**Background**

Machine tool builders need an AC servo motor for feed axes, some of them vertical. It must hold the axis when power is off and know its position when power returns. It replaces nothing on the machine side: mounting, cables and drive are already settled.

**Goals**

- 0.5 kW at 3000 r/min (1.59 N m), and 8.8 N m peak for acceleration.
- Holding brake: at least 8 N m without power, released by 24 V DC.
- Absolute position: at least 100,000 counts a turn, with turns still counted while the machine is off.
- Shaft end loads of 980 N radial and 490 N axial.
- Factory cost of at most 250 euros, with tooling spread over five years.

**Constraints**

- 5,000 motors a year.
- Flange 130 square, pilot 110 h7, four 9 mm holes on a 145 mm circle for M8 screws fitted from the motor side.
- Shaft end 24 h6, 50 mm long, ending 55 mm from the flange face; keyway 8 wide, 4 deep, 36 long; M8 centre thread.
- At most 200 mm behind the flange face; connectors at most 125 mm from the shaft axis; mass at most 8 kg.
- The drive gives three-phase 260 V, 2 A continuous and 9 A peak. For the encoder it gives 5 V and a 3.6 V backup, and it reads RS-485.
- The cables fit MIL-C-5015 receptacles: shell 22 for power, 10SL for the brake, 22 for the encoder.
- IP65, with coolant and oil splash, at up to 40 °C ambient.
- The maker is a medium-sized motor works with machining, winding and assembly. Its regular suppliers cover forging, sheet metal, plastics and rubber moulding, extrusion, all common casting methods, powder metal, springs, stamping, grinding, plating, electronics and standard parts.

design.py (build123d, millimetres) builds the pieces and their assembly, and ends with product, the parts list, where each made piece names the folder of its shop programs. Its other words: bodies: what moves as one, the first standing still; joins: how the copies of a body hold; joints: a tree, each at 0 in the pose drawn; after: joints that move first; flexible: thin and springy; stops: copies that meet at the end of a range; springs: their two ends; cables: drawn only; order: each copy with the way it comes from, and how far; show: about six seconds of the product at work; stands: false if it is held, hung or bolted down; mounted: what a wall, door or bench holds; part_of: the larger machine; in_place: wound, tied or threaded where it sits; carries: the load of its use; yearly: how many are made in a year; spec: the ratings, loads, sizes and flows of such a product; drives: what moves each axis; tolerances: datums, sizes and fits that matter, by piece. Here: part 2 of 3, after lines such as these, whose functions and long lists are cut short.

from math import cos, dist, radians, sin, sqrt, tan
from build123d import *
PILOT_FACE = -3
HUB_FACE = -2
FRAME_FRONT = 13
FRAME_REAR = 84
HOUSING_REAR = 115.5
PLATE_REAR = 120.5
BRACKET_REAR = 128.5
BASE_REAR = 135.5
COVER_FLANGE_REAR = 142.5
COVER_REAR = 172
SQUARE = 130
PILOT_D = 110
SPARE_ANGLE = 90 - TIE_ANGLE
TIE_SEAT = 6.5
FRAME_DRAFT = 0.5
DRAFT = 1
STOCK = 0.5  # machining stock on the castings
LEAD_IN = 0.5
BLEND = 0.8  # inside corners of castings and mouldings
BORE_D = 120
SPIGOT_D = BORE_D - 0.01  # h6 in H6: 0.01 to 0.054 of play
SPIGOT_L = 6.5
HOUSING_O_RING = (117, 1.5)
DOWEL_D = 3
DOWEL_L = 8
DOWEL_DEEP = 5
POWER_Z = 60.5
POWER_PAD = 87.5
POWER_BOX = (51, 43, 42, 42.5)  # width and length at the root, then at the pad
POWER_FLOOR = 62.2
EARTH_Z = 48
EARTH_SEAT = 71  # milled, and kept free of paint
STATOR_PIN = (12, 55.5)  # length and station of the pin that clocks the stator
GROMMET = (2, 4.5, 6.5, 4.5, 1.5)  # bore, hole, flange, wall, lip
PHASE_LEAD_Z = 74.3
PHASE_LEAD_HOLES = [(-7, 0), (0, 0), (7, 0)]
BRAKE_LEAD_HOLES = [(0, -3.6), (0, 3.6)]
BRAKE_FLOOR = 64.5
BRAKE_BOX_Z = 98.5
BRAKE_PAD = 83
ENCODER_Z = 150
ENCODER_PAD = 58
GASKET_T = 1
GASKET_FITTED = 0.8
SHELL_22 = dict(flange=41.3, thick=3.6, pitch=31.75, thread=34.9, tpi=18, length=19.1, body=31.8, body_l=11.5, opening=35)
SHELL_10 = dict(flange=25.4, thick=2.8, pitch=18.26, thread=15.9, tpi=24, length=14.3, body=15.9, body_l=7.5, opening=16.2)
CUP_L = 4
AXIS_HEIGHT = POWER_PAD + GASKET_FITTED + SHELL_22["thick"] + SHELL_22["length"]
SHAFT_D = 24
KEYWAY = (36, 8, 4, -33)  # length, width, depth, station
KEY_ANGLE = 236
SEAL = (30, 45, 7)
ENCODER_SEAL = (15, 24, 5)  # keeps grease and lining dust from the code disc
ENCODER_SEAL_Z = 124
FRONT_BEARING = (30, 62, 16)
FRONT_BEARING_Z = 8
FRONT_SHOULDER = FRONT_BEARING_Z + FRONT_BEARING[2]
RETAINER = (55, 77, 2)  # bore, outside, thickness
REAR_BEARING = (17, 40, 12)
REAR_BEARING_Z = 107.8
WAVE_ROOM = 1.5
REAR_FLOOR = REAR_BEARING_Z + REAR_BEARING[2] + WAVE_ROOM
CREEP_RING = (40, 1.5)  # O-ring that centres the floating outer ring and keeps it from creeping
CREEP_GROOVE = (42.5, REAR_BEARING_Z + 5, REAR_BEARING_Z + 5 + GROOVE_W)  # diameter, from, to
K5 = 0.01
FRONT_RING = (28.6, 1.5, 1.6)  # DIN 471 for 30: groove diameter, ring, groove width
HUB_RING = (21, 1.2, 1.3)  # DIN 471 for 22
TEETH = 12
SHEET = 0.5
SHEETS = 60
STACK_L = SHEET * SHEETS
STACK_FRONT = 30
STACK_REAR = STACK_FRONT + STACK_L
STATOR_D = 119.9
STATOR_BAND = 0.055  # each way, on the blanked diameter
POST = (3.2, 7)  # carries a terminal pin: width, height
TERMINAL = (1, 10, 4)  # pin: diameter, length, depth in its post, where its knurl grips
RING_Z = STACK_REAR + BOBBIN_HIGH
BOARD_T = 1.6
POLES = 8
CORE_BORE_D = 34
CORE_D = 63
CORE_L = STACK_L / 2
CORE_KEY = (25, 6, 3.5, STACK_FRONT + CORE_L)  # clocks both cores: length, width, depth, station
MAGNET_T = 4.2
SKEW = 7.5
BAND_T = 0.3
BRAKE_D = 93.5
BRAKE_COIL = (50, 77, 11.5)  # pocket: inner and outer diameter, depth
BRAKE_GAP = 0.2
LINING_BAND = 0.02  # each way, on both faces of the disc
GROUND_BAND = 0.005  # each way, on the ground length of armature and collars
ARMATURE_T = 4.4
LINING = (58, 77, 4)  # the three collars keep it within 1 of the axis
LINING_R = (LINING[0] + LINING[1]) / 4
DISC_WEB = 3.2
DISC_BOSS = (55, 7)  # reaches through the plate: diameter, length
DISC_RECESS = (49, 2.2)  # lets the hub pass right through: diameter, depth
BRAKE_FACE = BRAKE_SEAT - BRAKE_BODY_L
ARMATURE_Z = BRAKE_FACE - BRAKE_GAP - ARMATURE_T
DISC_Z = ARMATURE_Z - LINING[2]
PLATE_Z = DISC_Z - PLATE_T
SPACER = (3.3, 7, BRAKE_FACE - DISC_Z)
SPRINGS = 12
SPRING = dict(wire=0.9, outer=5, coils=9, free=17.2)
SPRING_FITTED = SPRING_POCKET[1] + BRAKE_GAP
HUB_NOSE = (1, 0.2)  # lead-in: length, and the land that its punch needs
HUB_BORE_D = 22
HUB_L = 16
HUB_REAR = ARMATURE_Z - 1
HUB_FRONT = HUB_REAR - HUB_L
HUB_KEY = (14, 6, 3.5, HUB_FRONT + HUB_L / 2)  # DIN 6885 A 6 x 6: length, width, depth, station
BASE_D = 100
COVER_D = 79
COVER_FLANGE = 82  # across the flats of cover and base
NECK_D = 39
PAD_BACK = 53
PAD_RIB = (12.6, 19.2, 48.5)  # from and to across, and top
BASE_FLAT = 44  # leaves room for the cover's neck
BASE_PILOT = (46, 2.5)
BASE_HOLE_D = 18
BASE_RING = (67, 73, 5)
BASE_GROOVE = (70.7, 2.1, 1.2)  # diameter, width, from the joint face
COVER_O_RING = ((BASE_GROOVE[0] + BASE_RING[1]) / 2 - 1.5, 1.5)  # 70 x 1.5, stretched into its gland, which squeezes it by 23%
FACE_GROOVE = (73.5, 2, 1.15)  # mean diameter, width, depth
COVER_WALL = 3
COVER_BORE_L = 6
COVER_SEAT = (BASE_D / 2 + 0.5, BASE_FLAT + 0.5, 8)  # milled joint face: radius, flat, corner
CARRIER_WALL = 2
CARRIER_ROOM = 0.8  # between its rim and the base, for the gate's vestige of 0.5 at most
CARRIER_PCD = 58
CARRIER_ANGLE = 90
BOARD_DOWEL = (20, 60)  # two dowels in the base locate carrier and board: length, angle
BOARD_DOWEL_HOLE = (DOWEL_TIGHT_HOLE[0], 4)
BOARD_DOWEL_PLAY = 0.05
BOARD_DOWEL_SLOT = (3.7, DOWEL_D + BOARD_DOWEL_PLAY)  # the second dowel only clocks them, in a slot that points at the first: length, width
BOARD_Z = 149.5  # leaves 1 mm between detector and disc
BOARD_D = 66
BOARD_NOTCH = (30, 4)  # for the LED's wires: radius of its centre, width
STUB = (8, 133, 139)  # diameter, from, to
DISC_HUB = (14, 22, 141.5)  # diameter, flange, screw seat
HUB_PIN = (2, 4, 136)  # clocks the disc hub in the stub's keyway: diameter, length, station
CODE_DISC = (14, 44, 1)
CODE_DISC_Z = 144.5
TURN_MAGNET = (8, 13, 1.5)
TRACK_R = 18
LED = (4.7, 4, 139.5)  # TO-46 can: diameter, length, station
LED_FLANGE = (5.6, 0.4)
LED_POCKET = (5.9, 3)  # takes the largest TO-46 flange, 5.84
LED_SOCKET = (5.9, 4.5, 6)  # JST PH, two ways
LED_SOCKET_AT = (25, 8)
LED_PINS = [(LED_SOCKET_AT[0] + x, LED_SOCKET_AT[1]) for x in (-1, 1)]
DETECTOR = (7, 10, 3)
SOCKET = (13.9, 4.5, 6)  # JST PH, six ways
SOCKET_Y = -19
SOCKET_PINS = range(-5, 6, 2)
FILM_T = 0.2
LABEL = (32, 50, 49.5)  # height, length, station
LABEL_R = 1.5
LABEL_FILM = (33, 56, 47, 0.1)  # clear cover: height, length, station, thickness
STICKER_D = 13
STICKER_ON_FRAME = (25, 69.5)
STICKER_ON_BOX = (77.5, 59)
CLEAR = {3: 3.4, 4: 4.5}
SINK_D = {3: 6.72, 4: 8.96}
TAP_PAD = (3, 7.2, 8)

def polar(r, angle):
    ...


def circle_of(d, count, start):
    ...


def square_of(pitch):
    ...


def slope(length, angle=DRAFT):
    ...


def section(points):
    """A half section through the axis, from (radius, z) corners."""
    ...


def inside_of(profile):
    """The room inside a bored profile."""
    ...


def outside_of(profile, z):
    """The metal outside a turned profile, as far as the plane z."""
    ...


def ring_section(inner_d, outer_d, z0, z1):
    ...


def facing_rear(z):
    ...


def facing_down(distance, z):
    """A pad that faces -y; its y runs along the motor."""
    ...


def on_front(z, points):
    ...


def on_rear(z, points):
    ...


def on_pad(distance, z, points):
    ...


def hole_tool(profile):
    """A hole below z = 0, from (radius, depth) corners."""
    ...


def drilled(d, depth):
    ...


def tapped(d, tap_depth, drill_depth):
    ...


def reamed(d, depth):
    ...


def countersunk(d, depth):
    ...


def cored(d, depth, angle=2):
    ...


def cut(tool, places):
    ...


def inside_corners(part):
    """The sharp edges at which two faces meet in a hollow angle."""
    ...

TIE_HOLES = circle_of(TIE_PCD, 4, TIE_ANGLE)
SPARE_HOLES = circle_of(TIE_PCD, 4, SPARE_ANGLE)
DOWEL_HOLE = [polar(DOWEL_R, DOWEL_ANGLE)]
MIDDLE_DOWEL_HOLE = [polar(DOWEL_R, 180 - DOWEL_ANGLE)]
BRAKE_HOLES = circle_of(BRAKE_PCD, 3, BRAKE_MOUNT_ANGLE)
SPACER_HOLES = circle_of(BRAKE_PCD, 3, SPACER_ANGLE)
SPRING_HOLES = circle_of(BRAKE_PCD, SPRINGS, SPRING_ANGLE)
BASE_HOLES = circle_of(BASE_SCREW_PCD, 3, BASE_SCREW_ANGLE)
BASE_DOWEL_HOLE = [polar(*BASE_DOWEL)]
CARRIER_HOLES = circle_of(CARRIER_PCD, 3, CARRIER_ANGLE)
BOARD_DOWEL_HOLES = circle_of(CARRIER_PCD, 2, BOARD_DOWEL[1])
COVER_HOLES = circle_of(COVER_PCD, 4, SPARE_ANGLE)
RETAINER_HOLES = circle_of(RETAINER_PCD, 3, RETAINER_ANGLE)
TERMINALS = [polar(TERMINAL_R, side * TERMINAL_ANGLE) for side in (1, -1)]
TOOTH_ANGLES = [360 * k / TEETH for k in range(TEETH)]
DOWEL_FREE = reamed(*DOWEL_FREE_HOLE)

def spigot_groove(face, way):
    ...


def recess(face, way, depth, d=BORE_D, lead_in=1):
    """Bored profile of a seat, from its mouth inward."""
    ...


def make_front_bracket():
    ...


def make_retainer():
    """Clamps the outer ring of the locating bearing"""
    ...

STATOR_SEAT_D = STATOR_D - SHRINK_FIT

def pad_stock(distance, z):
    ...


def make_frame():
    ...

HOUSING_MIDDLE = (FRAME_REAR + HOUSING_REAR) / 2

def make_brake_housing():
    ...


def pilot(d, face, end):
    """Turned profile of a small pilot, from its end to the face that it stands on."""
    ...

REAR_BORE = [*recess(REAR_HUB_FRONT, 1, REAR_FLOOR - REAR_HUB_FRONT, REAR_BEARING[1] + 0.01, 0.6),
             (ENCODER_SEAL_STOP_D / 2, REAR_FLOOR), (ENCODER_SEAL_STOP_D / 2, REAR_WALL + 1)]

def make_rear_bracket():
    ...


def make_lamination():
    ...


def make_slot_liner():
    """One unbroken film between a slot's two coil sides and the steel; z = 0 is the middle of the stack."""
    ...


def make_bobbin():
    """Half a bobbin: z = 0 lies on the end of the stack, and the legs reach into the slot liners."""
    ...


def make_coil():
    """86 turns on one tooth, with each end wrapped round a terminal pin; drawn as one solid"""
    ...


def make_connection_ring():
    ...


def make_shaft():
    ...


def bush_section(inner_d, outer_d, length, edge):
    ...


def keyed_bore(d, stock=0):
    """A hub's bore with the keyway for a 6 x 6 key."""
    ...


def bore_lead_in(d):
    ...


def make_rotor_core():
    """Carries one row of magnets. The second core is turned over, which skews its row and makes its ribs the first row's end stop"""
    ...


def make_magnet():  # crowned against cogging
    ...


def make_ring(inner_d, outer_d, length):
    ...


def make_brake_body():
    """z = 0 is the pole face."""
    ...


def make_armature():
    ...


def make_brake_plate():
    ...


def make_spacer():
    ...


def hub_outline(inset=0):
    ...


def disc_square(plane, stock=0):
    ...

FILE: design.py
def friction_disc_blank(stock):
    """z = 0 is the face that bears on the plate."""
    inner, outer, thick = LINING[0] / 2, LINING[1] / 2, LINING[2]
    step, boss, recess_r, floor = (thick - DISC_WEB) / 2, DISC_BOSS[0] / 2, DISC_RECESS[0] / 2, thick - DISC_RECESS[1]
    flare = stock * 0.5 / step
    with BuildPart() as part:
        revolve(inside_of([(boss - 0.3, -DISC_BOSS[1]), (boss, step), (inner - 0.5, step), (inner + flare, -stock), (outer, -stock), (outer - 0.1, thick + stock),
                           (inner + flare, thick + stock), (inner - 0.5, thick - step), (recess_r + 1, thick - step), (recess_r, floor)]), Axis.Z)
    return part.part


def make_friction_disc():
    with BuildPart() as part:
        add(friction_disc_blank(0))
        extrude(disc_square(facing_rear(-DISC_BOSS[1])), amount=DISC_BOSS[1] + LINING[2], mode=Mode.SUBTRACT)
        chamfer(part.faces().sort_by(Axis.Z)[0].inner_wires()[0].edges(), LEAD_IN)
    return part.part


def brake_hub_blank():
    nose, land = HUB_NOSE
    with BuildPart() as part:
        extrude(hub_outline(), amount=HUB_L - nose)
        extrude(hub_outline(land).moved(Pos(0, 0, HUB_L - nose)), amount=nose, taper=40)
    return part.part


def make_brake_hub():
    with BuildPart() as part:
        add(brake_hub_blank())
        extrude(keyed_bore(HUB_BORE_D), amount=HUB_L, mode=Mode.SUBTRACT)
        cut(bore_lead_in(HUB_BORE_D), on_front(0, [(0, 0)]))
    return part.part


# ---------------------------------------------------------------- encoder

BASE_RING_END = BASE_REAR + BASE_RING[2]
BASE_RING_PROFILE = pilot(BASE_RING[1], BASE_REAR, BASE_RING_END)
BASE_GROOVE_Z = (BASE_REAR + BASE_GROOVE[2], BASE_REAR + BASE_GROOVE[2] + BASE_GROOVE[1])
BASE_FRONT_BORE = recess(BRACKET_REAR, 1, BASE_PILOT[1] + 0.5, BASE_PILOT[0], 0.6)
BASE_REAR_BORE = recess(BASE_RING_END, -1, BASE_RING[2], BASE_RING[0], 0.6)


def encoder_base_casting():
    front, rear, r = BRACKET_REAR - STOCK, BASE_REAR + STOCK, BASE_D / 2
    seat, inner, outer = BASE_PILOT[0] / 2 - STOCK, BASE_RING[0] / 2 - STOCK, BASE_RING[1] / 2 + STOCK
    with BuildPart() as part:
        revolve(section([
            (seat, front), (r, front), (r - 0.2, rear), (outer + 0.2, rear), (outer, BASE_RING_END), (inner, BASE_RING_END),
            (inner - 0.2, rear), (BASE_HOLE_D / 2 + 0.3, rear), (BASE_HOLE_D / 2, front + 3), (seat - 0.2, front + 3)]), Axis.Z)
        with BuildSketch(facing_rear(front)):
            Rectangle(COVER_FLANGE, COVER_FLANGE, rotation=SPARE_ANGLE - 45)
        extrude(amount=BASE_RING_END - front, taper=1.5, mode=Mode.INTERSECT)
        split(bisect_by=Plane(origin=(0, -BASE_FLAT, front), z_dir=(0, 1, -slope(1, 2))))
        fillet(inside_corners(part.part), BLEND)
    return part.part


def make_encoder_base():
    mean, width, depth = FACE_GROOVE
    thick = BASE_REAR - BRACKET_REAR
    with BuildPart() as part:
        add(encoder_base_casting())
        split(bisect_by=facing_rear(BRACKET_REAR))
        revolve(outside_of(BASE_RING_PROFILE, COVER_REAR), Axis.Z, mode=Mode.SUBTRACT)
        revolve(inside_of(BASE_FRONT_BORE), Axis.Z, mode=Mode.SUBTRACT)
        revolve(inside_of(BASE_REAR_BORE), Axis.Z, mode=Mode.SUBTRACT)
        revolve(ring_section(BASE_GROOVE[0], BASE_D, *BASE_GROOVE_Z), Axis.Z, mode=Mode.SUBTRACT)
        revolve(ring_section(mean - width, mean + width, BRACKET_REAR, BRACKET_REAR + depth), Axis.Z, mode=Mode.SUBTRACT)
        cut(countersunk(4, thick), on_rear(BASE_REAR, BASE_HOLES))
        cut(drilled(3, thick), on_rear(BASE_REAR, CARRIER_HOLES + COVER_HOLES))  # M3
        cut(DOWEL_FREE, on_front(BRACKET_REAR, BASE_DOWEL_HOLE))
        cut(reamed(*BOARD_DOWEL_HOLE), on_rear(BASE_REAR, BOARD_DOWEL_HOLES))
    return part.part


COVER_FRONT = BASE_REAR - STOCK
COVER_CORE = [(BASE_RING[1] / 2 - 0.3, COVER_FRONT), (BASE_RING[1] / 2 - 1.1, COVER_REAR - COVER_WALL - 1), (BASE_RING[1] / 2 - 2.1, COVER_REAR - COVER_WALL)]
COVER_BORE = [(BASE_RING[1] / 2 + LEAD_IN, BASE_REAR), (BASE_RING[1] / 2, BASE_REAR + LEAD_IN), (BASE_RING[1] / 2, BASE_REAR + COVER_BORE_L)]
NECK_BORE_D = SHELL_22["body"] + 1.4


def neck_passage():
    mouth = ENCODER_PAD + 1
    with BuildPart() as room:
        with BuildSketch(facing_down(mouth, ENCODER_Z + 2.5)):
            RectangleRounded(29, 20, 9)
        extrude(amount=-(mouth - 29), taper=2)
        with Locations(*on_pad(mouth, ENCODER_Z, [(0, 0)])):
            add(cored(NECK_BORE_D, SHELL_22["body_l"] + 1))
        with BuildSketch(facing_down(mouth, ENCODER_Z)) as arch:
            Circle(15.5)
            Rectangle(31, 15.5, align=(Align.CENTER, Align.MAX))
            with Locations((0, -12)):
                Rectangle(NECK_D, 10, align=(Align.CENTER, Align.MAX), mode=Mode.SUBTRACT)
            fillet(arch.vertices().group_by(Axis.Y)[0], 5)
        extrude(amount=-(mouth - COVER_D / 2 - 1), taper=2)
    return room.part


def encoder_pad():
    """Square seat of the receptacle, with a rib over each pair of screw holes."""
    half, (rib_from, rib_to, rib_top) = SHELL_22["flange"] / 2, PAD_RIB
    plate = (-half, half, -ENCODER_PAD - 0.8, -PAD_BACK, half)
    bars = [(*sorted((side * rib_from, side * rib_to)), -PAD_BACK - 2, -rib_top, half - 1.7) for side in (1, -1)]
    with BuildPart() as pad:
        for x0, x1, y0, y1, reach in (plate, *bars):
            with BuildSketch(facing_rear(COVER_FRONT)) as bar:
                with Locations((x0, y0)):
                    Rectangle(x1 - x0, y1 - y0, align=Align.MIN)
            extrude(bar.sketch, amount=ENCODER_Z + reach - COVER_FRONT, dir=(0, 0, 1), taper=FRAME_DRAFT)
            extrude(bar.sketch, amount=COVER_FRONT - ENCODER_Z + reach, dir=(0, 0, -1), taper=2)
        with BuildSketch(facing_rear(COVER_FRONT)):  # wall in front of the receptacle's body
            with Locations((0, -COVER_SEAT[1] - 0.3)):
                Rectangle(2 * rib_from + 2, PAD_BACK - COVER_SEAT[1] + 1, align=(Align.CENTER, Align.MAX))
        extrude(amount=ENCODER_Z - NECK_BORE_D / 2 - 2 - COVER_FRONT, taper=2)
        with BuildSketch(facing_down(0, ENCODER_Z)):
            RectangleRounded(2 * half + 0.2, 2 * half + 0.2, 3)
        extrude(amount=SQUARE, mode=Mode.INTERSECT)
    return pad.part


def encoder_cover_casting():
    r, neck = COVER_D / 2, NECK_D / 2
    with BuildPart() as part:
        revolve(inside_of([(r, COVER_FRONT), (r - slope(COVER_REAR - COVER_FRONT), COVER_REAR)]), Axis.Z)
        fillet(part.edges().sort_by(Axis.Z)[-1], 1.5)
        with BuildSketch(facing_down(PAD_BACK + 1, ENCODER_Z)):
            with BuildLine():
                shoulder = polar(neck, 2)
                Polyline(shoulder, (neck + 0.5, COVER_FRONT - ENCODER_Z), (-neck - 0.5, COVER_FRONT - ENCODER_Z), (-shoulder[0], shoulder[1]))
                ThreePointArc((-shoulder[0], shoulder[1]), (0, neck), shoulder)
            make_face()
        extrude(amount=-24)
        fillet(inside_corners(part.part), 1.5)
        with BuildSketch(facing_rear(COVER_FRONT)) as flange:
            Rectangle(COVER_FLANGE, COVER_FLANGE, rotation=SPARE_ANGLE - 45)
            Circle(BASE_D / 2, mode=Mode.INTERSECT)
            fillet(flange.vertices(), 3)
        extrude(amount=COVER_FLANGE_REAR - COVER_FRONT, taper=2)
        add(encoder_pad())
        revolve(inside_of(COVER_CORE), Axis.Z, mode=Mode.SUBTRACT)
        add(neck_passage(), mode=Mode.SUBTRACT)
    return part.part


def make_encoder_cover():
    with BuildPart() as part:
        add(encoder_cover_casting())
        with BuildSketch(facing_rear(BASE_REAR)) as seat:
            Circle(COVER_SEAT[0])
            split(bisect_by=Plane.ZX.offset(-COVER_SEAT[1]))
            fillet(seat.vertices().group_by(Axis.Y)[0], COVER_SEAT[2])
        extrude(amount=BRACKET_REAR - BASE_REAR, mode=Mode.SUBTRACT)
        revolve(inside_of(COVER_BORE), Axis.Z, mode=Mode.SUBTRACT)
        extrude(pad_stock(ENCODER_PAD, ENCODER_Z), amount=2, mode=Mode.SUBTRACT)
        cut(tapped(*TAP_PAD), on_pad(ENCODER_PAD, ENCODER_Z, square_of(SHELL_22["pitch"])))
        cut(drilled(CLEAR[3], COVER_FLANGE_REAR - BASE_REAR), on_front(BASE_REAR, COVER_HOLES))
    return part.part


CARRIER_HIGH = BOARD_Z - BASE_REAR
CARRIER_R = BASE_RING[0] / 2 - CARRIER_ROOM


def make_carrier():
    """Cup that holds the LED and the encoder board; z = 0 lies on the base."""
    r, lean, led_seat = CARRIER_R, slope(CARRIER_HIGH), LED[2] - BASE_REAR
    pocket, led_top = LED_POCKET[0] / 2, led_seat + LED_POCKET[1]
    foot = (Align.CENTER, Align.CENTER, Align.MIN)
    with BuildPart() as part:
        revolve(section([(BASE_HOLE_D / 2, 0), (r, 0), (r - lean, CARRIER_HIGH), (r - CARRIER_WALL + lean, CARRIER_HIGH),
                         (r - CARRIER_WALL, CARRIER_WALL), (BASE_HOLE_D / 2 + 0.1, CARRIER_WALL)]), Axis.Z)
        with BuildSketch():
            with PolarLocations(CARRIER_PCD / 2 - 0.3, 3, CARRIER_ANGLE):
                RectangleRounded(7.4, 7.4, 1)
            with PolarLocations(CARRIER_PCD / 2, 2, BOARD_DOWEL[1]):
                RectangleRounded(6.8, 6.8, 1)
        extrude(amount=CARRIER_HIGH, taper=DRAFT)
        with Locations((TRACK_R, 0)):
            Cone(LED_POCKET[0] / 2 + 1.6, LED_POCKET[0] / 2 + 1.4, led_top, align=foot)
        fillet(inside_corners(part.part), BLEND)
        cut(cored(CLEAR[3] + 0.2, CARRIER_HIGH, 0.6), on_rear(CARRIER_HIGH, CARRIER_HOLES))
        cut(cored(DOWEL_D + BOARD_DOWEL_PLAY, CARRIER_HIGH, -0.6), on_front(0, BOARD_DOWEL_HOLES[:1]))
        with BuildSketch():
            with Locations(BOARD_DOWEL_HOLES[1]):
                SlotOverall(*BOARD_DOWEL_SLOT, rotation=BOARD_DOWEL[1])
        extrude(amount=CARRIER_HIGH, taper=-0.6, mode=Mode.SUBTRACT)
        cut(hole_tool([(pocket + 0.05, 0), (pocket, LED_POCKET[1]), (1.9, LED_POCKET[1]), (1.8, led_top - CARRIER_WALL)]), on_rear(led_top, [(TRACK_R, 0)]))
        with BuildSketch(facing_rear(led_top)):  # takes the LED's tab, and lets its leads out
            with Locations((TRACK_R + 3, 0)):
                Rectangle(5, 2.8)
        extrude(amount=CARRIER_WALL - led_top, taper=1, mode=Mode.SUBTRACT)
    return part.part


MAGNET_SEAT = CODE_DISC_Z + CODE_DISC[2]
DISC_HUB_TOP = MAGNET_SEAT + TURN_MAGNET[2]
DISC_PILOT_R, MAGNET_PILOT_R = CODE_DISC[0] / 2 - 0.015, TURN_MAGNET[0] / 2 - 0.03
DISC_HUB_OUTSIDE = [(DISC_HUB[0] / 2 - 0.3, STUB[1]), (DISC_HUB[0] / 2, STUB[1] + 0.3), (DISC_HUB[0] / 2, CODE_DISC_Z - 2), (DISC_HUB[1] / 2, CODE_DISC_Z - 2),
                    (DISC_HUB[1] / 2, CODE_DISC_Z), (DISC_PILOT_R, CODE_DISC_Z), (DISC_PILOT_R, MAGNET_SEAT - 0.3), (DISC_PILOT_R - 0.3, MAGNET_SEAT),
                    (MAGNET_PILOT_R, MAGNET_SEAT), (MAGNET_PILOT_R, DISC_HUB_TOP - 0.3), (MAGNET_PILOT_R - 0.3, DISC_HUB_TOP)]
HUB_PIN_PLACE = Pos(DISC_HUB[0] / 2, 0, HUB_PIN[2]) * Rot(0, 90, 0)
HUB_PIN_HOLE = (HUB_PIN[0] - 0.02, HUB_PIN[1])
DISC_HUB_BORE = [(STUB[0] / 2 + 0.4, STUB[1]), (STUB[0] / 2, STUB[1] + 0.4), (STUB[0] / 2, STUB[2] + 0.5)]
DISC_HUB_CBORE_D = 6


def make_disc_hub():
    with BuildPart() as part:
        revolve(inside_of(DISC_HUB_OUTSIDE), Axis.Z)
        revolve(inside_of(DISC_HUB_BORE), Axis.Z, mode=Mode.SUBTRACT)
        cut(drilled(CLEAR[3], DISC_HUB_TOP - STUB[1]), on_rear(DISC_HUB_TOP, [(0, 0)]))
        cut(drilled(DISC_HUB_CBORE_D, DISC_HUB_TOP - DISC_HUB[2]), on_rear(DISC_HUB_TOP, [(0, 0)]))
        cut(drilled(*HUB_PIN_HOLE), [HUB_PIN_PLACE])
    return part.part


def make_encoder_board():
    with BuildPart() as part:
        with BuildSketch():
            Circle(BOARD_D / 2)
            with Locations(*CARRIER_HOLES):
                Circle(1.6, mode=Mode.SUBTRACT)
            with Locations(BOARD_DOWEL_HOLES[0]):
                Circle((DOWEL_D + BOARD_DOWEL_PLAY) / 2, mode=Mode.SUBTRACT)
            with Locations(BOARD_DOWEL_HOLES[1]):
                SlotOverall(*BOARD_DOWEL_SLOT, rotation=BOARD_DOWEL[1], mode=Mode.SUBTRACT)
            with Locations((BOARD_NOTCH[0] + 3, 0)):
                SlotCenterToCenter(6, BOARD_NOTCH[1], mode=Mode.SUBTRACT)
            with Locations(*LED_PINS, *[(x, SOCKET_Y) for x in SOCKET_PINS]):
                Circle(0.375, mode=Mode.SUBTRACT)
        extrude(amount=BOARD_T)
    return part.part


def make_label():
    with BuildPart() as part:
        with BuildSketch():
            RectangleRounded(LABEL[1], LABEL[0], LABEL_R)
        extrude(amount=FILM_T)
    return part.part


def make_label_film():
    with BuildPart() as part:
        with BuildSketch():
            RectangleRounded(LABEL_FILM[1], LABEL_FILM[0], 0.5)
        extrude(amount=LABEL_FILM[3])
    return part.part


def make_sticker():
    with BuildPart() as part:
        with BuildSketch():
            Circle(STICKER_D / 2)
        extrude(amount=FILM_T)
    return part.part


# ---------------------------------------------------------------- bought parts

POWER_PINS = [(0, 0), *circle_of(15, 7, 90)]
ENCODER_PINS = [(0, 0), *circle_of(9, 6, 0), *circle_of(18, 12, 15)]
BRAKE_PINS = [(0, -2.3), (0, 2.3)]


def make_receptacle(shell, pins, pin_d):
    """z = 0 is the back of the flange; the threaded barrel points to +z and the solder cups to -z."""
    r, tip, pitch = shell["thread"] / 2, shell["thick"] + shell["length"], 25.4 / shell["tpi"]
    root, mouth, insert = r - 0.55 * pitch, r - 2.4, shell["thick"] + 2
    crests = [tip - pitch * (k + 1) for k in range(int((shell["length"] - 3) / pitch))]
    thread = [point for z in reversed(crests) for point in ((root, z - pitch / 2), (r, z))]
    with BuildPart() as part:
        with BuildSketch():
            RectangleRounded(shell["flange"], shell["flange"], 3)
            with Locations(*square_of(shell["pitch"])):
                Circle(1.6, mode=Mode.SUBTRACT)
        extrude(amount=shell["thick"])
        revolve(inside_of([(shell["body"] / 2, -shell["body_l"]), (shell["body"] / 2, shell["thick"]), (root, shell["thick"]), *thread,
                           (root - 0.3, tip), (mouth, tip), (mouth, insert)]), Axis.Z)
        with BuildSketch(facing_rear(insert)):  # polarising key
            with Locations((0, mouth)):
                Rectangle(1.6, 2.4)
        extrude(amount=tip - insert - 1)
        with BuildSketch(facing_rear(-shell["body_l"] - CUP_L)):
            with Locations(*pins):
                Circle(pin_d / 2)
        extrude(amount=shell["body_l"] + CUP_L + tip - 4)
    return part.part


def make_gasket(shell):
    with BuildPart() as part:
        with BuildSketch():
            RectangleRounded(shell["flange"], shell["flange"], 3)
            Circle(shell["opening"] / 2, mode=Mode.SUBTRACT)
            with Locations(*square_of(shell["pitch"])):
                Circle(1.6, mode=Mode.SUBTRACT)
        extrude(amount=GASKET_T)
    return part.part


def make_bearing_ring(sizes, outer):
    bore, outside, width = sizes
    race = bore + 0.32 * (outside - bore)
    with BuildPart() as part:
        revolve(bush_section(race + 0.5, outside, width, 0.5) if outer else bush_section(bore, race, width, 0.5), Axis.Z)
    return part.part


def make_oil_seal(sizes):
    """Its open side, z = 0, faces what it keeps back."""
    bore, outer, width = sizes[0] / 2, sizes[1] / 2 + 0.1, sizes[2]
    lip, wall = 0.4 * (outer - bore), 0.27 * (outer - bore)
    with BuildPart() as part:
        revolve(section([(outer - 0.3, 0), (outer, 0.5), (outer, width - 0.6), (outer - 0.4, width), (bore + 1, width), (bore + 1, width / 2), (bore - 0.15, 0.3 * width),
                         (bore + 0.6, 0.6), (bore + lip, 0.6), (bore + lip, width - wall), (outer - wall, width - wall), (outer - wall, 0)]), Axis.Z)
    return part.part


def make_retaining_ring(groove_d, thick, width):
    """Open ring with plier eyes, for a shaft."""
    r = groove_d / 2
    with BuildPart() as part:
        with BuildSketch():
            Circle(r + width)
            Circle(r, mode=Mode.SUBTRACT)
            eyes = [(r + 0.75 * width, side * 3.2) for side in (1, -1)]
            with Locations(*eyes):
                Circle(2)
                Circle(0.9, mode=Mode.SUBTRACT)
            Rectangle(2 * r, 2, align=(Align.MIN, Align.CENTER), mode=Mode.SUBTRACT)
        extrude(amount=thick)
    return part.part


def make_wave_washer():
    """Three waves, 2.7 high when free, drawn 0.2 higher than their room."""
    inner, outer, thick = 16.5, 19.7, 0.5
    rise = WAVE_ROOM + 0.2 - thick
    with BuildPart() as part:
        for start in (0, 120, 240):
            sections = []
            for angle in range(start, start + 121, 10):
                z = rise * (1 - cos(radians(3 * angle))) / 2
                sections.append(ring_section(2 * inner, 2 * outer, z, z + thick).rotate(Axis.Z, angle))
            loft(sections)
    return part.part


def make_key(length, width):
    with BuildPart() as part:
        with BuildSketch(Plane.YZ):
            SlotOverall(length, width, rotation=90)
        extrude(amount=width)
    return part.part


def make_o_ring(bore, cord):
    with BuildPart() as part:
        Torus((bore + cord) / 2, cord / 2)
    return part.part


def make_grommet():
    """z = 0 is the outer face of the wall."""
    bore, hole, flange = (d / 2 for d in GROMMET[:3])
    wall, lip = GROMMET[3:]
    with BuildPart() as part:
        revolve(section([(bore, lip), (flange - 0.5, lip), (flange, 0), (hole, 0), (hole, -wall), (hole + 0.6, -wall), (hole - 0.3, -wall - lip), (bore, -wall - lip)]), Axis.Z)
    return part.part


def make_pin(d, length, edge=None):
    with BuildPart() as part:
        Cylinder(d / 2, length, align=(Align.CENTER, Align.CENTER, Align.MIN))
        chamfer(part.edges().filter_by(GeomType.CIRCLE), edge or d / 10)
    return part.part


def make_screw(kind, d, length):
    """ISO 4762 cap, ISO 10642 countersunk or ISO 7045 pan head screw."""
    r, tip = d / 2, [(0.38 * d, -length), (d / 2, 0.12 * d - length)]
    if kind == "cap":
        head_r, high = {3: 2.75, 4: 3.5, 6: 5}[d], d
        head = [(r, 0), (head_r, 0), (head_r, 0.9 * high), (head_r - 0.1 * high, high)]
    elif kind == "pan":
        head_r, high = {3: (2.8, 2.4), 4: (4, 3.1)}[d]
        head = [(r, 0), (head_r, 0), (head_r, 0.45 * high), (0.85 * head_r, 0.8 * high), (0.58 * head_r, high)]
    else:
        high = 0
        head = [(r, r - SINK_D[d] / 2), (SINK_D[d] / 2, 0)]
    with BuildPart() as part:
        revolve(inside_of(tip + head), Axis.Z)
        with BuildSketch(facing_rear(high)):
            if kind == "pan":
                Rectangle(d, 0.22 * d)
                Rectangle(0.22 * d, d)
            else:
                RegularPolygon((0.8 if kind == "cap" else 0.63) * d / sqrt(3), 6)
        extrude(amount=-0.5 * d, mode=Mode.SUBTRACT)
    return part.part


LUG_T = 0.8
LUG_L = 10
LUG_ANGLE = 30
EARTH_WASHER = (4.3, 8, 0.5)


def make_earth_washer():
    """Serrated lock washer, drawn pressed flat."""
    bore, outside, thick = EARTH_WASHER
    with BuildPart() as part:
        with BuildSketch():
            Circle(outside / 2)
            Circle(bore / 2, mode=Mode.SUBTRACT)
            with PolarLocations(outside / 2, 11):
                Rectangle(2, 0.4, mode=Mode.SUBTRACT)
        extrude(amount=thick)
    return part.part


def make_earth_lug():
    with BuildPart() as part:
        with BuildSketch():
            Circle(4)
            Rectangle(LUG_L, 3.4, align=(Align.MIN, Align.CENTER))
            Circle(2.15, mode=Mode.SUBTRACT)
        extrude(amount=LUG_T)
        with Locations((LUG_L - 2, 0, 1.6)):
            Cylinder(1.5, 4, rotation=(0, 90, 0))
    return part.part


def make_led():
    with BuildPart() as part:
        revolve(inside_of([(LED[0] / 2, 0), (LED[0] / 2, LED[1] - 1), (1.4, LED[1])]), Axis.Z)
        with BuildSketch():  # flange and index tab
            Circle(LED_FLANGE[0] / 2)
            Rectangle(LED_FLANGE[0] / 2 + 1, 1, align=(Align.MIN, Align.CENTER))
        extrude(amount=LED_FLANGE[1])
        with BuildSketch():
            with Locations((0, 0.8), (0, -0.8)):
                Circle(0.25)
        extrude(amount=-1.5)
    return part.part


def make_block(length, width, high):
    with BuildPart() as part:
        Box(length, width, high, align=(Align.CENTER, Align.CENTER, Align.MIN))
    return part.part


def make_socket(length, width, high):
    with BuildPart() as part:
        add(make_block(length, width, high))
        with BuildSketch(facing_rear(high)):
            Rectangle(length - 1, width - 1)
            with Locations((0, width / 2)):
                Rectangle(length - 5, 2)
        extrude(amount=1.5 - high, mode=Mode.SUBTRACT)
    return part.part


def make_plug(length, width, high):
    with BuildPart() as part:
        with BuildSketch():
            Rectangle(length - 0.96, width - 0.96)  # friction lock, 0.04 tight
            with Locations((0, width / 2 - 0.5)):  # key
                Rectangle(length - 5.2, 1)
        extrude(amount=high + 0.5)
    return part.part


# ---------------------------------------------------------------- assembly

MOTOR = Location(Plane(origin=(0, 0, AXIS_HEIGHT), x_dir=(0, 1, 0), z_dir=(1, 0, 0)))
ROTOR = MOTOR * Rot(0, 0, KEY_ANGLE)
PADS = {"power": (POWER_PAD, POWER_Z, SHELL_22), "brake": (BRAKE_PAD, BRAKE_BOX_Z, SHELL_10), "encoder": (ENCODER_PAD, ENCODER_Z, SHELL_22)}
MAGNET_PLACES = [(row, 360 * k / POLES + (row - 0.5) * SKEW) for row in (0, 1) for k in range(POLES)]


def at(z):
    return MOTOR * Pos(0, 0, z)


def pad(name, lift=0):
    distance, z, _ = PADS[name]
    return MOTOR * facing_down(distance + lift, z).location


def pad_screws(name):
    shell = PADS[name][2]
    return [pad(name, GASKET_FITTED + shell["thick"]) * Pos(x, y) for x, y in square_of(shell["pitch"])]


def on_label_side(y, z):
    x = slope(z - FRAME_FRONT + STOCK, FRAME_DRAFT) - SQUARE / 2
    return MOTOR * Pos(x, y, z) * Rot(0, FRAME_DRAFT - 90, 0)


def on_box_side(distance, z):
    lean = (POWER_BOX[0] - POWER_BOX[2]) / 2 / (POWER_PAD - SQUARE / 2)
    x = lean * (distance - SQUARE / 2) - POWER_BOX[0] / 2
    return MOTOR * Plane(origin=(x, -distance, z), x_dir=(0, 0, 1), z_dir=(-1, -lean, 0)).location


if __name__ == "__main__":
    lamination, bobbin, coil, magnet = make_lamination(), make_bobbin(), make_coil(), make_magnet()
    liner, terminal, core = make_slot_liner(), make_pin(*TERMINAL[:2], 0.3), make_rotor_core()
    spacer, sticker, grommet = make_spacer(), make_sticker(), make_grommet()
    dowel, board_dowel = make_pin(DOWEL_D, DOWEL_L), make_pin(DOWEL_D, BOARD_DOWEL[0])
    spring = make_ring(SPRING["outer"] - 2 * SPRING["wire"], SPRING["outer"], SPRING_FITTED)
    housing_o_ring, large_gasket = make_o_ring(*HOUSING_O_RING), make_gasket(SHELL_22)
    tie_bolt, sunk_screw, pad_screw = make_screw("cap", 6, 90), make_screw("sunk", 4, 16), make_screw("pan", 3, 10)
    brake_screw, plate_screw = make_screw("cap", 4, 25), make_screw("sunk", 3, 16)
    cover_screw, board_screw, retainer_screw = make_screw("cap", 3, 12), make_screw("pan", 3, 20), make_screw("pan", 3, 8)
    band_d = CORE_D + 2 * MAGNET_T
    groove_middles = [sum(spigot_groove(face, way)) / 2 for face, way in ((FRAME_FRONT, 1), (FRAME_REAR, 1), (HOUSING_REAR, -1))]
    dowel_places = [*on_rear(FRAME_FRONT + DOWEL_DEEP - DOWEL_L, DOWEL_HOLE), *on_rear(FRAME_REAR - DOWEL_DEEP, MIDDLE_DOWEL_HOLE),
                    *on_rear(HOUSING_REAR - DOWEL_DEEP, DOWEL_HOLE), *on_rear(BRACKET_REAR - DOWEL_DEEP, BASE_DOWEL_HOLE)]

    grommet_places = on_pad(POWER_FLOOR, PHASE_LEAD_Z, PHASE_LEAD_HOLES) + on_pad(BRAKE_FLOOR, BRAKE_BOX_Z, BRAKE_LEAD_HOLES)
    earth = MOTOR * facing_down(EARTH_SEAT, EARTH_Z).location

    assembly = Compound(children=[
        MOTOR * make_front_bracket(),  # Front bracket-1
        MOTOR * make_frame(),  # Frame-1
        MOTOR * make_brake_housing(),  # Brake housing-1
        MOTOR * make_rear_bracket(),  # Rear bracket-1
        *[MOTOR * place * tie_bolt for place in on_front(TIE_SEAT, TIE_HOLES)],  # Tie bolt
        *[MOTOR * place * sunk_screw for place in on_rear(PLATE_REAR, SPARE_HOLES)],  # Bracket screw
        *[MOTOR * place * dowel for place in dowel_places],  # Dowel
        *[at(z) * housing_o_ring for z in groove_middles],  # Housing O-ring
        *[at(STACK_FRONT + k * SHEET) * lamination for k in range(SHEETS)],  # Stator lamination
        *[at(STACK_FRONT + STACK_L / 2) * Rot(0, 0, a) * liner for a in TOOTH_ANGLES],  # Slot liner
        *[at(STACK_FRONT) * Rot(0, 0, a) * Rot(180, 0, 0) * bobbin for a in TOOTH_ANGLES],  # Bobbin half
        *[at(STACK_REAR) * Rot(0, 0, a) * bobbin for a in TOOTH_ANGLES],  # Bobbin half
        *[at(STACK_REAR + POST[1] - TERMINAL[2]) * Rot(0, 0, a) * Pos(x, y) * terminal for a in TOOTH_ANGLES for x, y in TERMINALS],  # Terminal pin
        *[at(STACK_FRONT + STACK_L / 2) * Rot(0, 0, a) * coil for a in TOOTH_ANGLES],  # Stator coil
        at(RING_Z) * make_connection_ring(),  # Connection ring-1
        MOTOR * facing_down(EARTH_SEAT - STATOR_PIN[0], STATOR_PIN[1]).location * make_pin(DOWEL_D, STATOR_PIN[0]),  # Stator pin-1
        *[MOTOR * place * grommet for place in grommet_places],  # Lead grommet
        ROTOR * make_shaft(),  # Shaft-1
        ROTOR * Pos(CORE_BORE_D / 2 - CORE_KEY[2], 0, CORE_KEY[3]) * make_key(*CORE_KEY[:2]),  # Core key-1
        ROTOR * Pos(0, 0, STACK_FRONT) * core,  # Rotor core-1
        ROTOR * Pos(0, 0, STACK_REAR) * Rot(180, 0, 0) * core,  # Rotor core-2
        *[ROTOR * Pos(0, 0, STACK_FRONT + row * CORE_L) * Rot(0, 0, a) * magnet for row, a in MAGNET_PLACES],  # Rotor magnet
        at(STACK_FRONT) * make_ring(band_d, band_d + 2 * BAND_T, STACK_L),  # Magnet band-1
        at(HUB_FACE) * make_oil_seal(SEAL),  # Oil seal-1
        at(FRONT_BEARING_Z) * make_bearing_ring(FRONT_BEARING, False),  # Front bearing inner ring-1
        at(FRONT_BEARING_Z) * make_bearing_ring(FRONT_BEARING, True),  # Front bearing outer ring-1
        at(FRONT_SHOULDER) * make_retainer(),  # Bearing retainer-1
        *[MOTOR * place * retainer_screw for place in on_rear(FRONT_SHOULDER + RETAINER[2], RETAINER_HOLES)],  # Retainer screw
        at(FRONT_BEARING_Z - FRONT_RING[1]) * make_retaining_ring(*FRONT_RING[:2], 3.5),  # Shaft retaining ring-1
        at(REAR_BEARING_Z) * make_bearing_ring(REAR_BEARING, False),  # Rear bearing inner ring-1
        at(REAR_BEARING_Z) * make_bearing_ring(REAR_BEARING, True),  # Rear bearing outer ring-1
        at(REAR_BEARING_Z + REAR_BEARING[2] - 0.1) * make_wave_washer(),  # Wave washer-1
        at(sum(CREEP_GROOVE[1:]) / 2) * make_o_ring(*CREEP_RING),  # Bearing O-ring-1
        at(ENCODER_SEAL_Z) * make_oil_seal(ENCODER_SEAL),  # Encoder seal-1
        ROTOR * Pos(HUB_BORE_D / 2 - HUB_KEY[2], 0, HUB_KEY[3]) * make_key(*HUB_KEY[:2]),  # Hub key-1
        ROTOR * Pos(0, 0, HUB_FRONT) * make_brake_hub(),  # Brake hub-1
        at(HUB_REAR) * make_retaining_ring(*HUB_RING[:2], 2.8),  # Hub retaining ring-1
        ROTOR * Pos(0, 0, DISC_Z) * make_friction_disc(),  # Friction disc-1
        at(BRAKE_FACE) * make_brake_body(),  # Brake body-1
        at(BRAKE_FACE + 0.5) * make_ring(BRAKE_COIL[0] + 0.2, BRAKE_COIL[1] - 0.2, BRAKE_COIL[2] - 0.5),  # Brake coil-1
        *[MOTOR * place * spring for place in on_rear(BRAKE_FACE - BRAKE_GAP, SPRING_HOLES)],  # Brake spring
        at(ARMATURE_Z) * make_armature(),  # Armature-1
        *[MOTOR * place * spacer for place in on_front(BRAKE_FACE, SPACER_HOLES)],  # Spacer collar
        at(PLATE_Z) * make_brake_plate(),  # Brake plate-1
        *[MOTOR * place * plate_screw for place in on_front(PLATE_Z, SPACER_HOLES)],  # Plate screw
        *[MOTOR * place * brake_screw for place in on_front(BRAKE_FACE, BRAKE_HOLES)],  # Brake screw
        MOTOR * make_encoder_base(),  # Encoder base-1
        at(BRACKET_REAR + FACE_GROOVE[2] / 2) * make_o_ring(72, 1.5),  # Base O-ring-1
        at(sum(BASE_GROOVE_Z) / 2) * make_o_ring(*COVER_O_RING),  # Cover O-ring-1
        *[MOTOR * place * sunk_screw for place in on_rear(BASE_REAR, BASE_HOLES)],  # Base screw
        *[MOTOR * place * board_dowel for place in on_rear(BASE_REAR - BOARD_DOWEL_HOLE[1], BOARD_DOWEL_HOLES)],  # Board dowel
        at(BASE_REAR) * make_carrier(),  # Encoder carrier-1
        MOTOR * Pos(TRACK_R, 0, LED[2]) * make_led(),  # Encoder LED-1
        ROTOR * make_disc_hub(),  # Disc hub-1
        ROTOR * HUB_PIN_PLACE * Pos(0, 0, -HUB_PIN[1]) * make_pin(*HUB_PIN[:2]),  # Hub pin-1
        at(CODE_DISC_Z) * make_ring(*CODE_DISC),  # Code disc-1
        at(MAGNET_SEAT) * make_ring(*TURN_MAGNET),  # Turn magnet-1
        at(DISC_HUB[2]) * make_screw("cap", 3, 8),  # Hub screw-1
        at(BOARD_Z) * make_encoder_board(),  # Encoder board-1
        MOTOR * Pos(TRACK_R, 0, BOARD_Z - DETECTOR[2]) * make_block(*DETECTOR),  # Detector-1
        MOTOR * Pos(0, SOCKET_Y, BOARD_Z + BOARD_T) * make_socket(*SOCKET),  # Board socket-1
        MOTOR * Pos(0, SOCKET_Y, BOARD_Z + BOARD_T + 1.5) * make_plug(*SOCKET),  # Board plug-1
        MOTOR * Pos(*LED_SOCKET_AT, BOARD_Z + BOARD_T) * make_socket(*LED_SOCKET),  # LED socket-1
        MOTOR * Pos(*LED_SOCKET_AT, BOARD_Z + BOARD_T + 1.5) * make_plug(*LED_SOCKET),  # LED plug-1
        *[MOTOR * place * board_screw for place in on_rear(BOARD_Z + BOARD_T, CARRIER_HOLES)],  # Board screw
        MOTOR * make_encoder_cover(),  # Encoder cover-1
        *[MOTOR * place * cover_screw for place in on_rear(COVER_FLANGE_REAR, COVER_HOLES)],  # Cover screw
        earth * Rot(0, 0, LUG_ANGLE) * make_earth_lug(),  # Earth lug-1
        earth * Pos(0, 0, LUG_T) * make_earth_washer(),  # Earth washer-1
        earth * Pos(0, 0, LUG_T + EARTH_WASHER[2]) * make_screw("pan", 4, 8),  # Earth screw-1
        *[pad(name, (GASKET_FITTED - GASKET_T) / 2) * large_gasket for name in ("power", "encoder")],  # Large gasket
        pad("brake", (GASKET_FITTED - GASKET_T) / 2) * make_gasket(SHELL_10),  # Small gasket-1
        pad("power", GASKET_FITTED) * make_receptacle(SHELL_22, POWER_PINS, 2.4),  # Power receptacle-1
        pad("brake", GASKET_FITTED) * make_receptacle(SHELL_10, BRAKE_PINS, 1.6),  # Brake receptacle-1
        pad("encoder", GASKET_FITTED) * make_receptacle(SHELL_22, ENCODER_PINS, 1.6),  # Encoder receptacle-1
        *[place * pad_screw for place in pad_screws("power") + pad_screws("brake")],  # Box screw
        *[place * pad_screw for place in pad_screws("encoder")],  # Receptacle screw
        on_label_side(0, LABEL[2]) * make_label(),  # Rating label-1
        on_label_side(0, LABEL_FILM[2]) * Pos(0, 0, FILM_T) * make_label_film(),  # Label film-1
        *[place * sticker for place in (on_label_side(*STICKER_ON_FRAME), on_box_side(*STICKER_ON_BOX))],  # Inspection sticker
    ])


def copies(name, count):
    return [f"{name}-{k + 1}" for k in range(count)]


def place(x, y, z):
    """A point about the motor's axis, in the product's frame."""
    return [z, x, y + AXIS_HEIGHT]


def lead(d, colour, *points):
    """A wire through (x, y, z) points about the motor's axis, each with its direction."""
    return {"d": d, "finish": f"{colour} plastic", "through": [["stator", place(*p), [way[2], way[0], way[1]]] for p, way in points]}


def cup(name, pin):
    distance, z, shell = PADS[name]
    return pin[0], shell["body_l"] + CUP_L - distance - GASKET_FITTED, z + pin[1]


def through_grommet(floor, z, hole):
    return [((hole[0], y - floor, z + hole[1]), UP) for y in (-GROMMET[4], GROMMET[3] + GROMMET[4])]


def mirrored(points, side):
    return [((side * p[0], *p[1:]), (side * way[0], *way[1:])) for p, way in points]


def put(names, way, travel):
    return {"put": names if isinstance(names, list) else [names], "from": way, "travel": travel}


def fit(d, z, size):
    return {"at": [0, d / 2, z], "size": size}


def spigot_fits(face, way):
    """The lands on both sides of the O-ring's groove."""
    return [fit(SPIGOT_D, face + way * z, "h6") for z in (1, SPIGOT_L - 1)]


def ground_to(r, length):
    """The face at z = 0 is ground while the piece lies on the other."""
    return {"datums": [[r, 0, length]], "features": [{"at": [r, 0, 0], "place": GROUND_BAND}]}


def radial(angle):
    return [0, *polar(1, angle)]


FRONT, REAR, BELOW = [-1, 0, 0], [1, 0, 0], [0, 0, -1]
UP, BACK, AHEAD = (0, 1, 0), (0, 0, 1), (0, 0, -1)
LAMINATIONS, BOBBINS, COILS = copies("Stator lamination", SHEETS), copies("Bobbin half", 2 * TEETH), copies("Stator coil", TEETH)
MAGNETS, BRAKE_SPRINGS, GROMMETS = copies("Rotor magnet", 2 * POLES), copies("Brake spring", SPRINGS), copies("Lead grommet", 5)
LINERS, PINS, CORES = copies("Slot liner", TEETH), copies("Terminal pin", 2 * TEETH), copies("Rotor core", 2)
RING_TOP, PLUG_TOP = RING_Z + BOARD_T, BOARD_Z + BOARD_T + SOCKET[2] + 2

# Loops of slack let each receptacle be soldered in the open, and the cover be lifted to unplug it
PHASE_PINS = (POWER_PINS[2], POWER_PINS[1], POWER_PINS[7])
SIDE_LOOP = [((6.6, -67.5, 60), AHEAD), ((11.6, -67, 54.8), (1, 0, 0)), ((16.6, -67.5, 60), BACK), ((11.4, -69, 71), (-0.75, 0, 0.65))]
MIDDLE_LOOP = [((2.6, -66, 63.4), (0.75, 0.35, -0.55)), ((9.5, -64.8, 63.4), (0.75, 0, 0.65)), ((10, -66.5, 69), (-0.55, -0.45, 0.7)), ((5, -68.6, 72.8), (-0.95, 0, 0.3))]
PHASE_SLACK = (mirrored(SIDE_LOOP, -1), MIDDLE_LOOP, SIDE_LOOP)
PHASE_BOWS = ([((-13, -49.5, 76), (-0.85, 0.5, 0.05)), ((-30.7, -38.3, 76.8), (-0.8, 0.6, 0))], [((-7.5, -46.6, 76.8), (-0.8, 0.6, 0))], [((9.6, -44.2, 76.8), (0.2, 1, 0))])
LUG_X, LUG_Z = polar(1, LUG_ANGLE)
EARTH_SLACK = [((2.2, -69.6, 64), (0.4, 0, 0.9)), ((7.5, -71.3, 70), (1, -0.2, 0)), ((14.5, -EARTH_SEAT - 1.6, 62), AHEAD),
               ((LUG_L * LUG_X, -EARTH_SEAT - 1.6, EARTH_Z + LUG_L * LUG_Z), (-LUG_X, 0, -LUG_Z))]
SLOT_Z = BRAKE_FACE + 2.2
BRAKE_SLACK = [((6.5, -53.5, 101), (1, 0.1, 0.3)), ((17, -51.5, 98.5), AHEAD), ((8, -53, 93.5), (-1, -0.1, 0)),
               ((1.1, -BRAKE_D / 2, SLOT_Z), UP), ((1.1, 0.1 - BRAKE_COIL[1] / 2, SLOT_Z), UP)]
LOOP_Z = PLUG_TOP + 6.8
ENCODER_SLACK = [((5, -31, 158.5), (0.5, 0.8, 0.4)), ((22, 0, LOOP_Z), UP), ((0, 22, LOOP_Z), (-1, 0, 0)), ((-22, 0, LOOP_Z), (0, -1, 0)), ((-7.5, SOCKET_Y, LOOP_Z), (1, 0, 0))]
LED_SLACK = [(BOARD_NOTCH[0], LED[2] + 4), (BOARD_NOTCH[0], BOARD_Z + BOARD_T + 2)]
PAINTED = {"material": "aluminium A380", "finish": "black paint"}

product = {
    "name": "AC servo motor 0.5 kW with brake and absolute encoder",
    "yearly": 5000,
    "part_of": "machine tool feed axis",
    "stands": False,
    "mounted": ["Front bracket-1"],
    "pieces": {
        # Painted black wherever it stays as cast, its rim too; only the machined faces are bare
        "Front bracket": {"folder": "front_bracket", "material": "aluminium A380", "finish": "aluminium", "inside": "black paint"},
        "Frame": {"folder": "frame", **PAINTED},
        "Brake housing": {"folder": "brake_housing", **PAINTED},
        "Rear bracket": {"folder": "rear_bracket", **PAINTED},
        "Encoder cover": {"folder": "encoder_cover", **PAINTED},
        "Encoder base": {"folder": "encoder_base", "material": "aluminium A380", "finish": "aluminium"},
        "Stator lamination": {"folder": "lamination", "material": "electrical steel M400-50A", "finish": "steel"},
        "Bobbin half": {"folder": "bobbin", "material": "PBT-GF30 V0", "finish": "white plastic"},
        "Slot liner": {"folder": "slot_liner", "material": "PET", "finish": "#e8dcb8 plastic"},
        "Connection ring": {"folder": "connection_ring", "material": "FR4", "finish": "green plastic"},
        "Shaft": {"folder": "shaft", "material": "steel C45", "finish": "steel"},
        "Rotor core": {"folder": "rotor_core", "material": "sintered steel", "finish": "steel"},
        "Bearing retainer": {"folder": "retainer", "material": "steel DC01", "finish": "zinc steel"},
        "Brake body": {"folder": "brake_body", "material": "mild steel S235", "finish": "zinc steel"},
        "Armature": {"folder": "armature", "material": "mild steel S235", "finish": "nickel"},
        "Brake plate": {"folder": "brake_plate", "material": "steel DC01", "finish": "nickel"},
        "Spacer collar": {"folder": "spacer", "material": "free-cutting steel 11SMnPb30", "finish": "blackened steel"},
        "Brake spring": {"folder": "brake_spring", "material": "spring steel", "finish": "steel"},
        "Friction disc": {"folder": "friction_disc", "material": "bakelite", "finish": "brown plastic"},
        "Brake hub": {"folder": "brake_hub", "material": "sintered steel", "finish": "steel"},
        "Encoder carrier": {"folder": "carrier", "material": "PBT-GF30", "finish": "black plastic"},
        "Disc hub": {"folder": "disc_hub", "material": "aluminium 6061-T6", "finish": "aluminium"},
        "Encoder board": {"folder": "encoder_board", "material": "FR4", "finish": "green plastic"},
        "Rating label": {"folder": "label", "material": "PET", "finish": "#e4e4e0 plastic"},
        # Stuck down round the label's edge, and drawn flat
        "Label film": {"folder": "label_film", "material": "PET", "finish": "clear"},
        "Inspection sticker": {"folder": "sticker", "material": "PET", "finish": "#58b040 plastic"},
        "Stator coil": {"bought": "enamelled copper winding wire 0.71 mm, class F, 86 turns", "material": "copper", "finish": "copper", "grams": 33},
        "Terminal pin": {"bought": "tinned brass terminal pin 1x10 with a knurled foot", "material": "brass C260", "finish": "tin", "grams": 0.07},
        "Rotor magnet": {"bought": "sintered NdFeB arc magnet N38SH, nickel plated", "material": "neodymium", "finish": "nickel", "grams": 8.5},
        # A cord while it is wound, and a stiff sleeve once its epoxy has cured
        "Magnet band": {"bought": "aramid cord 0.3 mm, wound wet with epoxy", "material": "aramid cord", "finish": "#c8a838 plastic", "grams": 3, "flexible": True},
        "Brake coil": {"bought": "brake magnet coil 24 V 19 W, potted in epoxy", "material": "copper", "finish": "copper", "grams": 160},
        # Both bearings lie behind a shaft seal; their own seals don't rub, which keeps shaft and encoder cool
        "Front bearing inner ring": {"bought": "deep groove ball bearing 6206-2RZ 30x62x16, sealed, non-contact", "material": "bearing steel 100Cr6", "finish": "steel", "grams": 65},
        "Front bearing outer ring": {"bought": "deep groove ball bearing 6206-2RZ 30x62x16, sealed, non-contact", "material": "bearing steel 100Cr6", "finish": "steel", "grams": 135},
        "Rear bearing inner ring": {"bought": "deep groove ball bearing 6203-2RZ 17x40x12, sealed, non-contact", "material": "bearing steel 100Cr6", "finish": "steel", "grams": 21},
        "Rear bearing outer ring": {"bought": "deep groove ball bearing 6203-2RZ 17x40x12, sealed, non-contact", "material": "bearing steel 100Cr6", "finish": "steel", "grams": 46},
        "Oil seal": {"bought": "radial shaft seal 30x45x7 NBR", "material": "rubber NBR", "finish": "black rubber", "grams": 11},
        "Encoder seal": {"bought": "radial shaft seal 15x24x5 NBR", "material": "rubber NBR", "finish": "black rubber", "grams": 2.5},
        "Shaft retaining ring": {"bought": "retaining ring (circlip) DIN 471 30x1.5", "material": "spring steel", "finish": "blackened steel", "grams": 3, "flexible": True},
        "Hub retaining ring": {"bought": "retaining ring (circlip) DIN 471 22x1.2", "material": "spring steel", "finish": "blackened steel", "grams": 1.5, "flexible": True},
        "Wave washer": {"bought": "bearing preload wave washer 33x39.4x0.5, free height 2.7, 85 N at 1.5", "material": "spring steel", "finish": "blackened steel", "grams": 1.4, "flexible": True},
        "Hub key": {"bought": "parallel key DIN 6885 A 6x6x14", "material": "steel C45", "finish": "steel", "grams": 3.6},
        "Core key": {"bought": "parallel key DIN 6885 A 6x6x25", "material": "steel C45", "finish": "steel", "grams": 6.7},
        "Bearing O-ring": {"bought": "ORING 40x1.5", "material": "rubber NBR"},
        "Housing O-ring": {"bought": "ORING 117x1.5", "material": "rubber NBR"},
        "Base O-ring": {"bought": "ORING 72x1.5", "material": "rubber NBR"},
        "Cover O-ring": {"bought": "ORING 70x1.5", "material": "rubber NBR"},
        "Large gasket": {"bought": "flange gasket for MIL-C-5015 shell 22", "material": "rubber NBR", "finish": "black rubber", "grams": 1},
        "Small gasket": {"bought": "flange gasket for MIL-C-5015 shell 10SL", "material": "rubber NBR", "finish": "black rubber", "grams": 0.5},
        "Power receptacle": {"bought": "keyed circular connector CE05-2A22-23P, 8 pins, 500 V 23 A", "material": "aluminium", "finish": "#24261e paint", "grams": 55},
        "Brake receptacle": {"bought": "keyed circular connector MS3102A10SL-4P, 2 pins, 13 A", "material": "aluminium", "finish": "#24261e paint", "grams": 12},
        "Encoder receptacle": {"bought": "keyed circular connector MS3102A22-14P, 19 pins", "material": "aluminium", "finish": "#24261e paint", "grams": 52},
        "Earth lug": {"bought": "crimp ring terminal M4, 1.25 mm2, for the earth wire", "material": "copper", "finish": "tin", "grams": 0.7},
        "Code disc": {"bought": "chrome on glass absolute code disc 44x14x1, 512 lines and a code track", "material": "glass", "finish": "clear", "grams": 3.5},
        "Turn magnet": {"bought": "ferrite ring magnet 13x8x1.5, magnetised across", "material": "ferrite", "finish": "dark grey plastic", "grams": 0.7},
        "Encoder LED": {"bought": "collimated infrared LED TO-46, 850 nm, 1.5 V 20 mA 0.03 W", "material": "glass", "finish": "clear", "grams": 0.3},
        "Detector": {"bought": "photodiode array sensor with fixed grating, 3.3 V, sine and cosine 2 to 10 uA", "material": "ceramic", "finish": "black plastic", "grams": 0.6},
        "Board socket": {"bought": "JST B6B-PH-K header, 6 ways", "material": "PA6", "finish": "white plastic", "grams": 0.4},
        "Board plug": {"bought": "JST PHR-6 keyed plug, 6 ways", "material": "PA6", "finish": "white plastic", "grams": 0.3},
        "LED socket": {"bought": "JST B2B-PH-K header, 2 ways", "material": "PA6", "finish": "white plastic", "grams": 0.2},
        "LED plug": {"bought": "JST PHR-2 keyed plug, 2 ways", "material": "PA6", "finish": "white plastic", "grams": 0.1},
        # All screws but the earth screw go in with medium threadlocker
        "Tie bolt": {"bought": "ISO4762 M6x90", "finish": "blackened steel"},
        "Bracket screw": {"bought": "ISO10642 M4x16", "finish": "blackened steel"},
        "Base screw": {"bought": "ISO10642 M4x16", "finish": "blackened steel"},
        "Brake screw": {"bought": "ISO4762 M4x25"},
        "Plate screw": {"bought": "ISO10642 M3x16"},
        "Retainer screw": {"bought": "ISO7045 M3x8"},
        # Non-magnetic A4-70, so that it doesn't lead the brake's stray flux from the shaft to the turn sensors
        "Hub screw": {"bought": "ISO4762 M3x8", "material": "stainless steel 316", "finish": "stainless steel"},
        "Board screw": {"bought": "ISO7045 M3x20"},
        "Cover screw": {"bought": "ISO4762 M3x12", "finish": "blackened steel"},
        "Earth screw": {"bought": "ISO7045 M4x8"},
        "Box screw": {"bought": "ISO7045 M3x10", "finish": "blackened steel"},
        "Receptacle screw": {"bought": "ISO7045 M3x10"},
        "Earth washer": {"bought": "serrated lock washer DIN 6798 A 4.3", "material": "spring steel", "finish": "zinc steel", "grams": 0.15},
        "Dowel": {"bought": "ISO2338 3x8"},
        "Stator pin": {"bought": "ISO2338 3x12"},
        "Board dowel": {"bought": "ISO2338 3x20"},
        "Hub pin": {"bought": "ISO2338 2x4"},
        "Lead grommet": {"bought": "silicone push-in grommet, bore 2, hole 4.5, wall 4.5", "material": "silicone", "finish": "black rubber", "grams": 0.1},
    },
    # The stator's shrink fit, the fits that centre rotor and motor, and the three sizes that set the brake's gap
    "tolerances": {
        "Stator lamination": {"features": [{"at": [0, STATOR_D / 2, SHEET / 2], "size": [-STATOR_BAND, STATOR_BAND]}]},
        "Frame": {"features": [fit(STATOR_SEAT_D, STACK_FRONT + STACK_L / 2, "JS7"), fit(BORE_D, FRAME_FRONT + SPIGOT_L / 2, "H6"), *spigot_fits(FRAME_REAR, 1)]},
        "Front bracket": {"features": [fit(PILOT_D, PILOT_FACE / 2, "h7"), fit(FRONT_BEARING[1], FRONT_BEARING_Z + FRONT_BEARING[2] / 2, "H6"), *spigot_fits(FRAME_FRONT, 1)]},
        "Brake housing": {"features": [fit(BORE_D, HOUSING_MIDDLE, "H6")]},
        "Rear bracket": {"features": [fit(2 * REAR_BORE[1][0], REAR_BEARING_Z + 2, "H6"), fit(2 * REAR_BORE[1][0], REAR_FLOOR - 2, "H6"), *spigot_fits(HOUSING_REAR, -1)]},
        "Shaft": {"features": [fit(SHAFT_D, KEYWAY[3], "h6"), fit(FRONT_BEARING[0] + K5, FRONT_BEARING_Z + FRONT_BEARING[2] / 2, "h5"),
                               fit(REAR_BEARING[0] + K5, REAR_BEARING_Z + REAR_BEARING[2] / 2, "h5")]},
        "Friction disc": {"features": [{"at": [LINING_R, 0, z], "place": LINING_BAND} for z in (0, LINING[2])]},
        "Armature": ground_to(LINING_R, ARMATURE_T),
        "Spacer collar": ground_to((SPACER[0] + SPACER[1]) / 4, SPACER[2]),
    },
    "bodies": {
        "stator": ["Frame-1"],
        # The friction disc turns with the rotor, but also floats along its hub
        "rotor": ["Shaft-1", "Core key-1", *CORES, *MAGNETS, "Magnet band-1", "Front bearing inner ring-1", "Rear bearing inner ring-1", "Shaft retaining ring-1",
                  "Hub key-1", "Brake hub-1", "Hub retaining ring-1", "Friction disc-1", "Disc hub-1", "Hub pin-1", "Code disc-1", "Turn magnet-1", "Hub screw-1"],
        "armature": ["Armature-1"],
    },
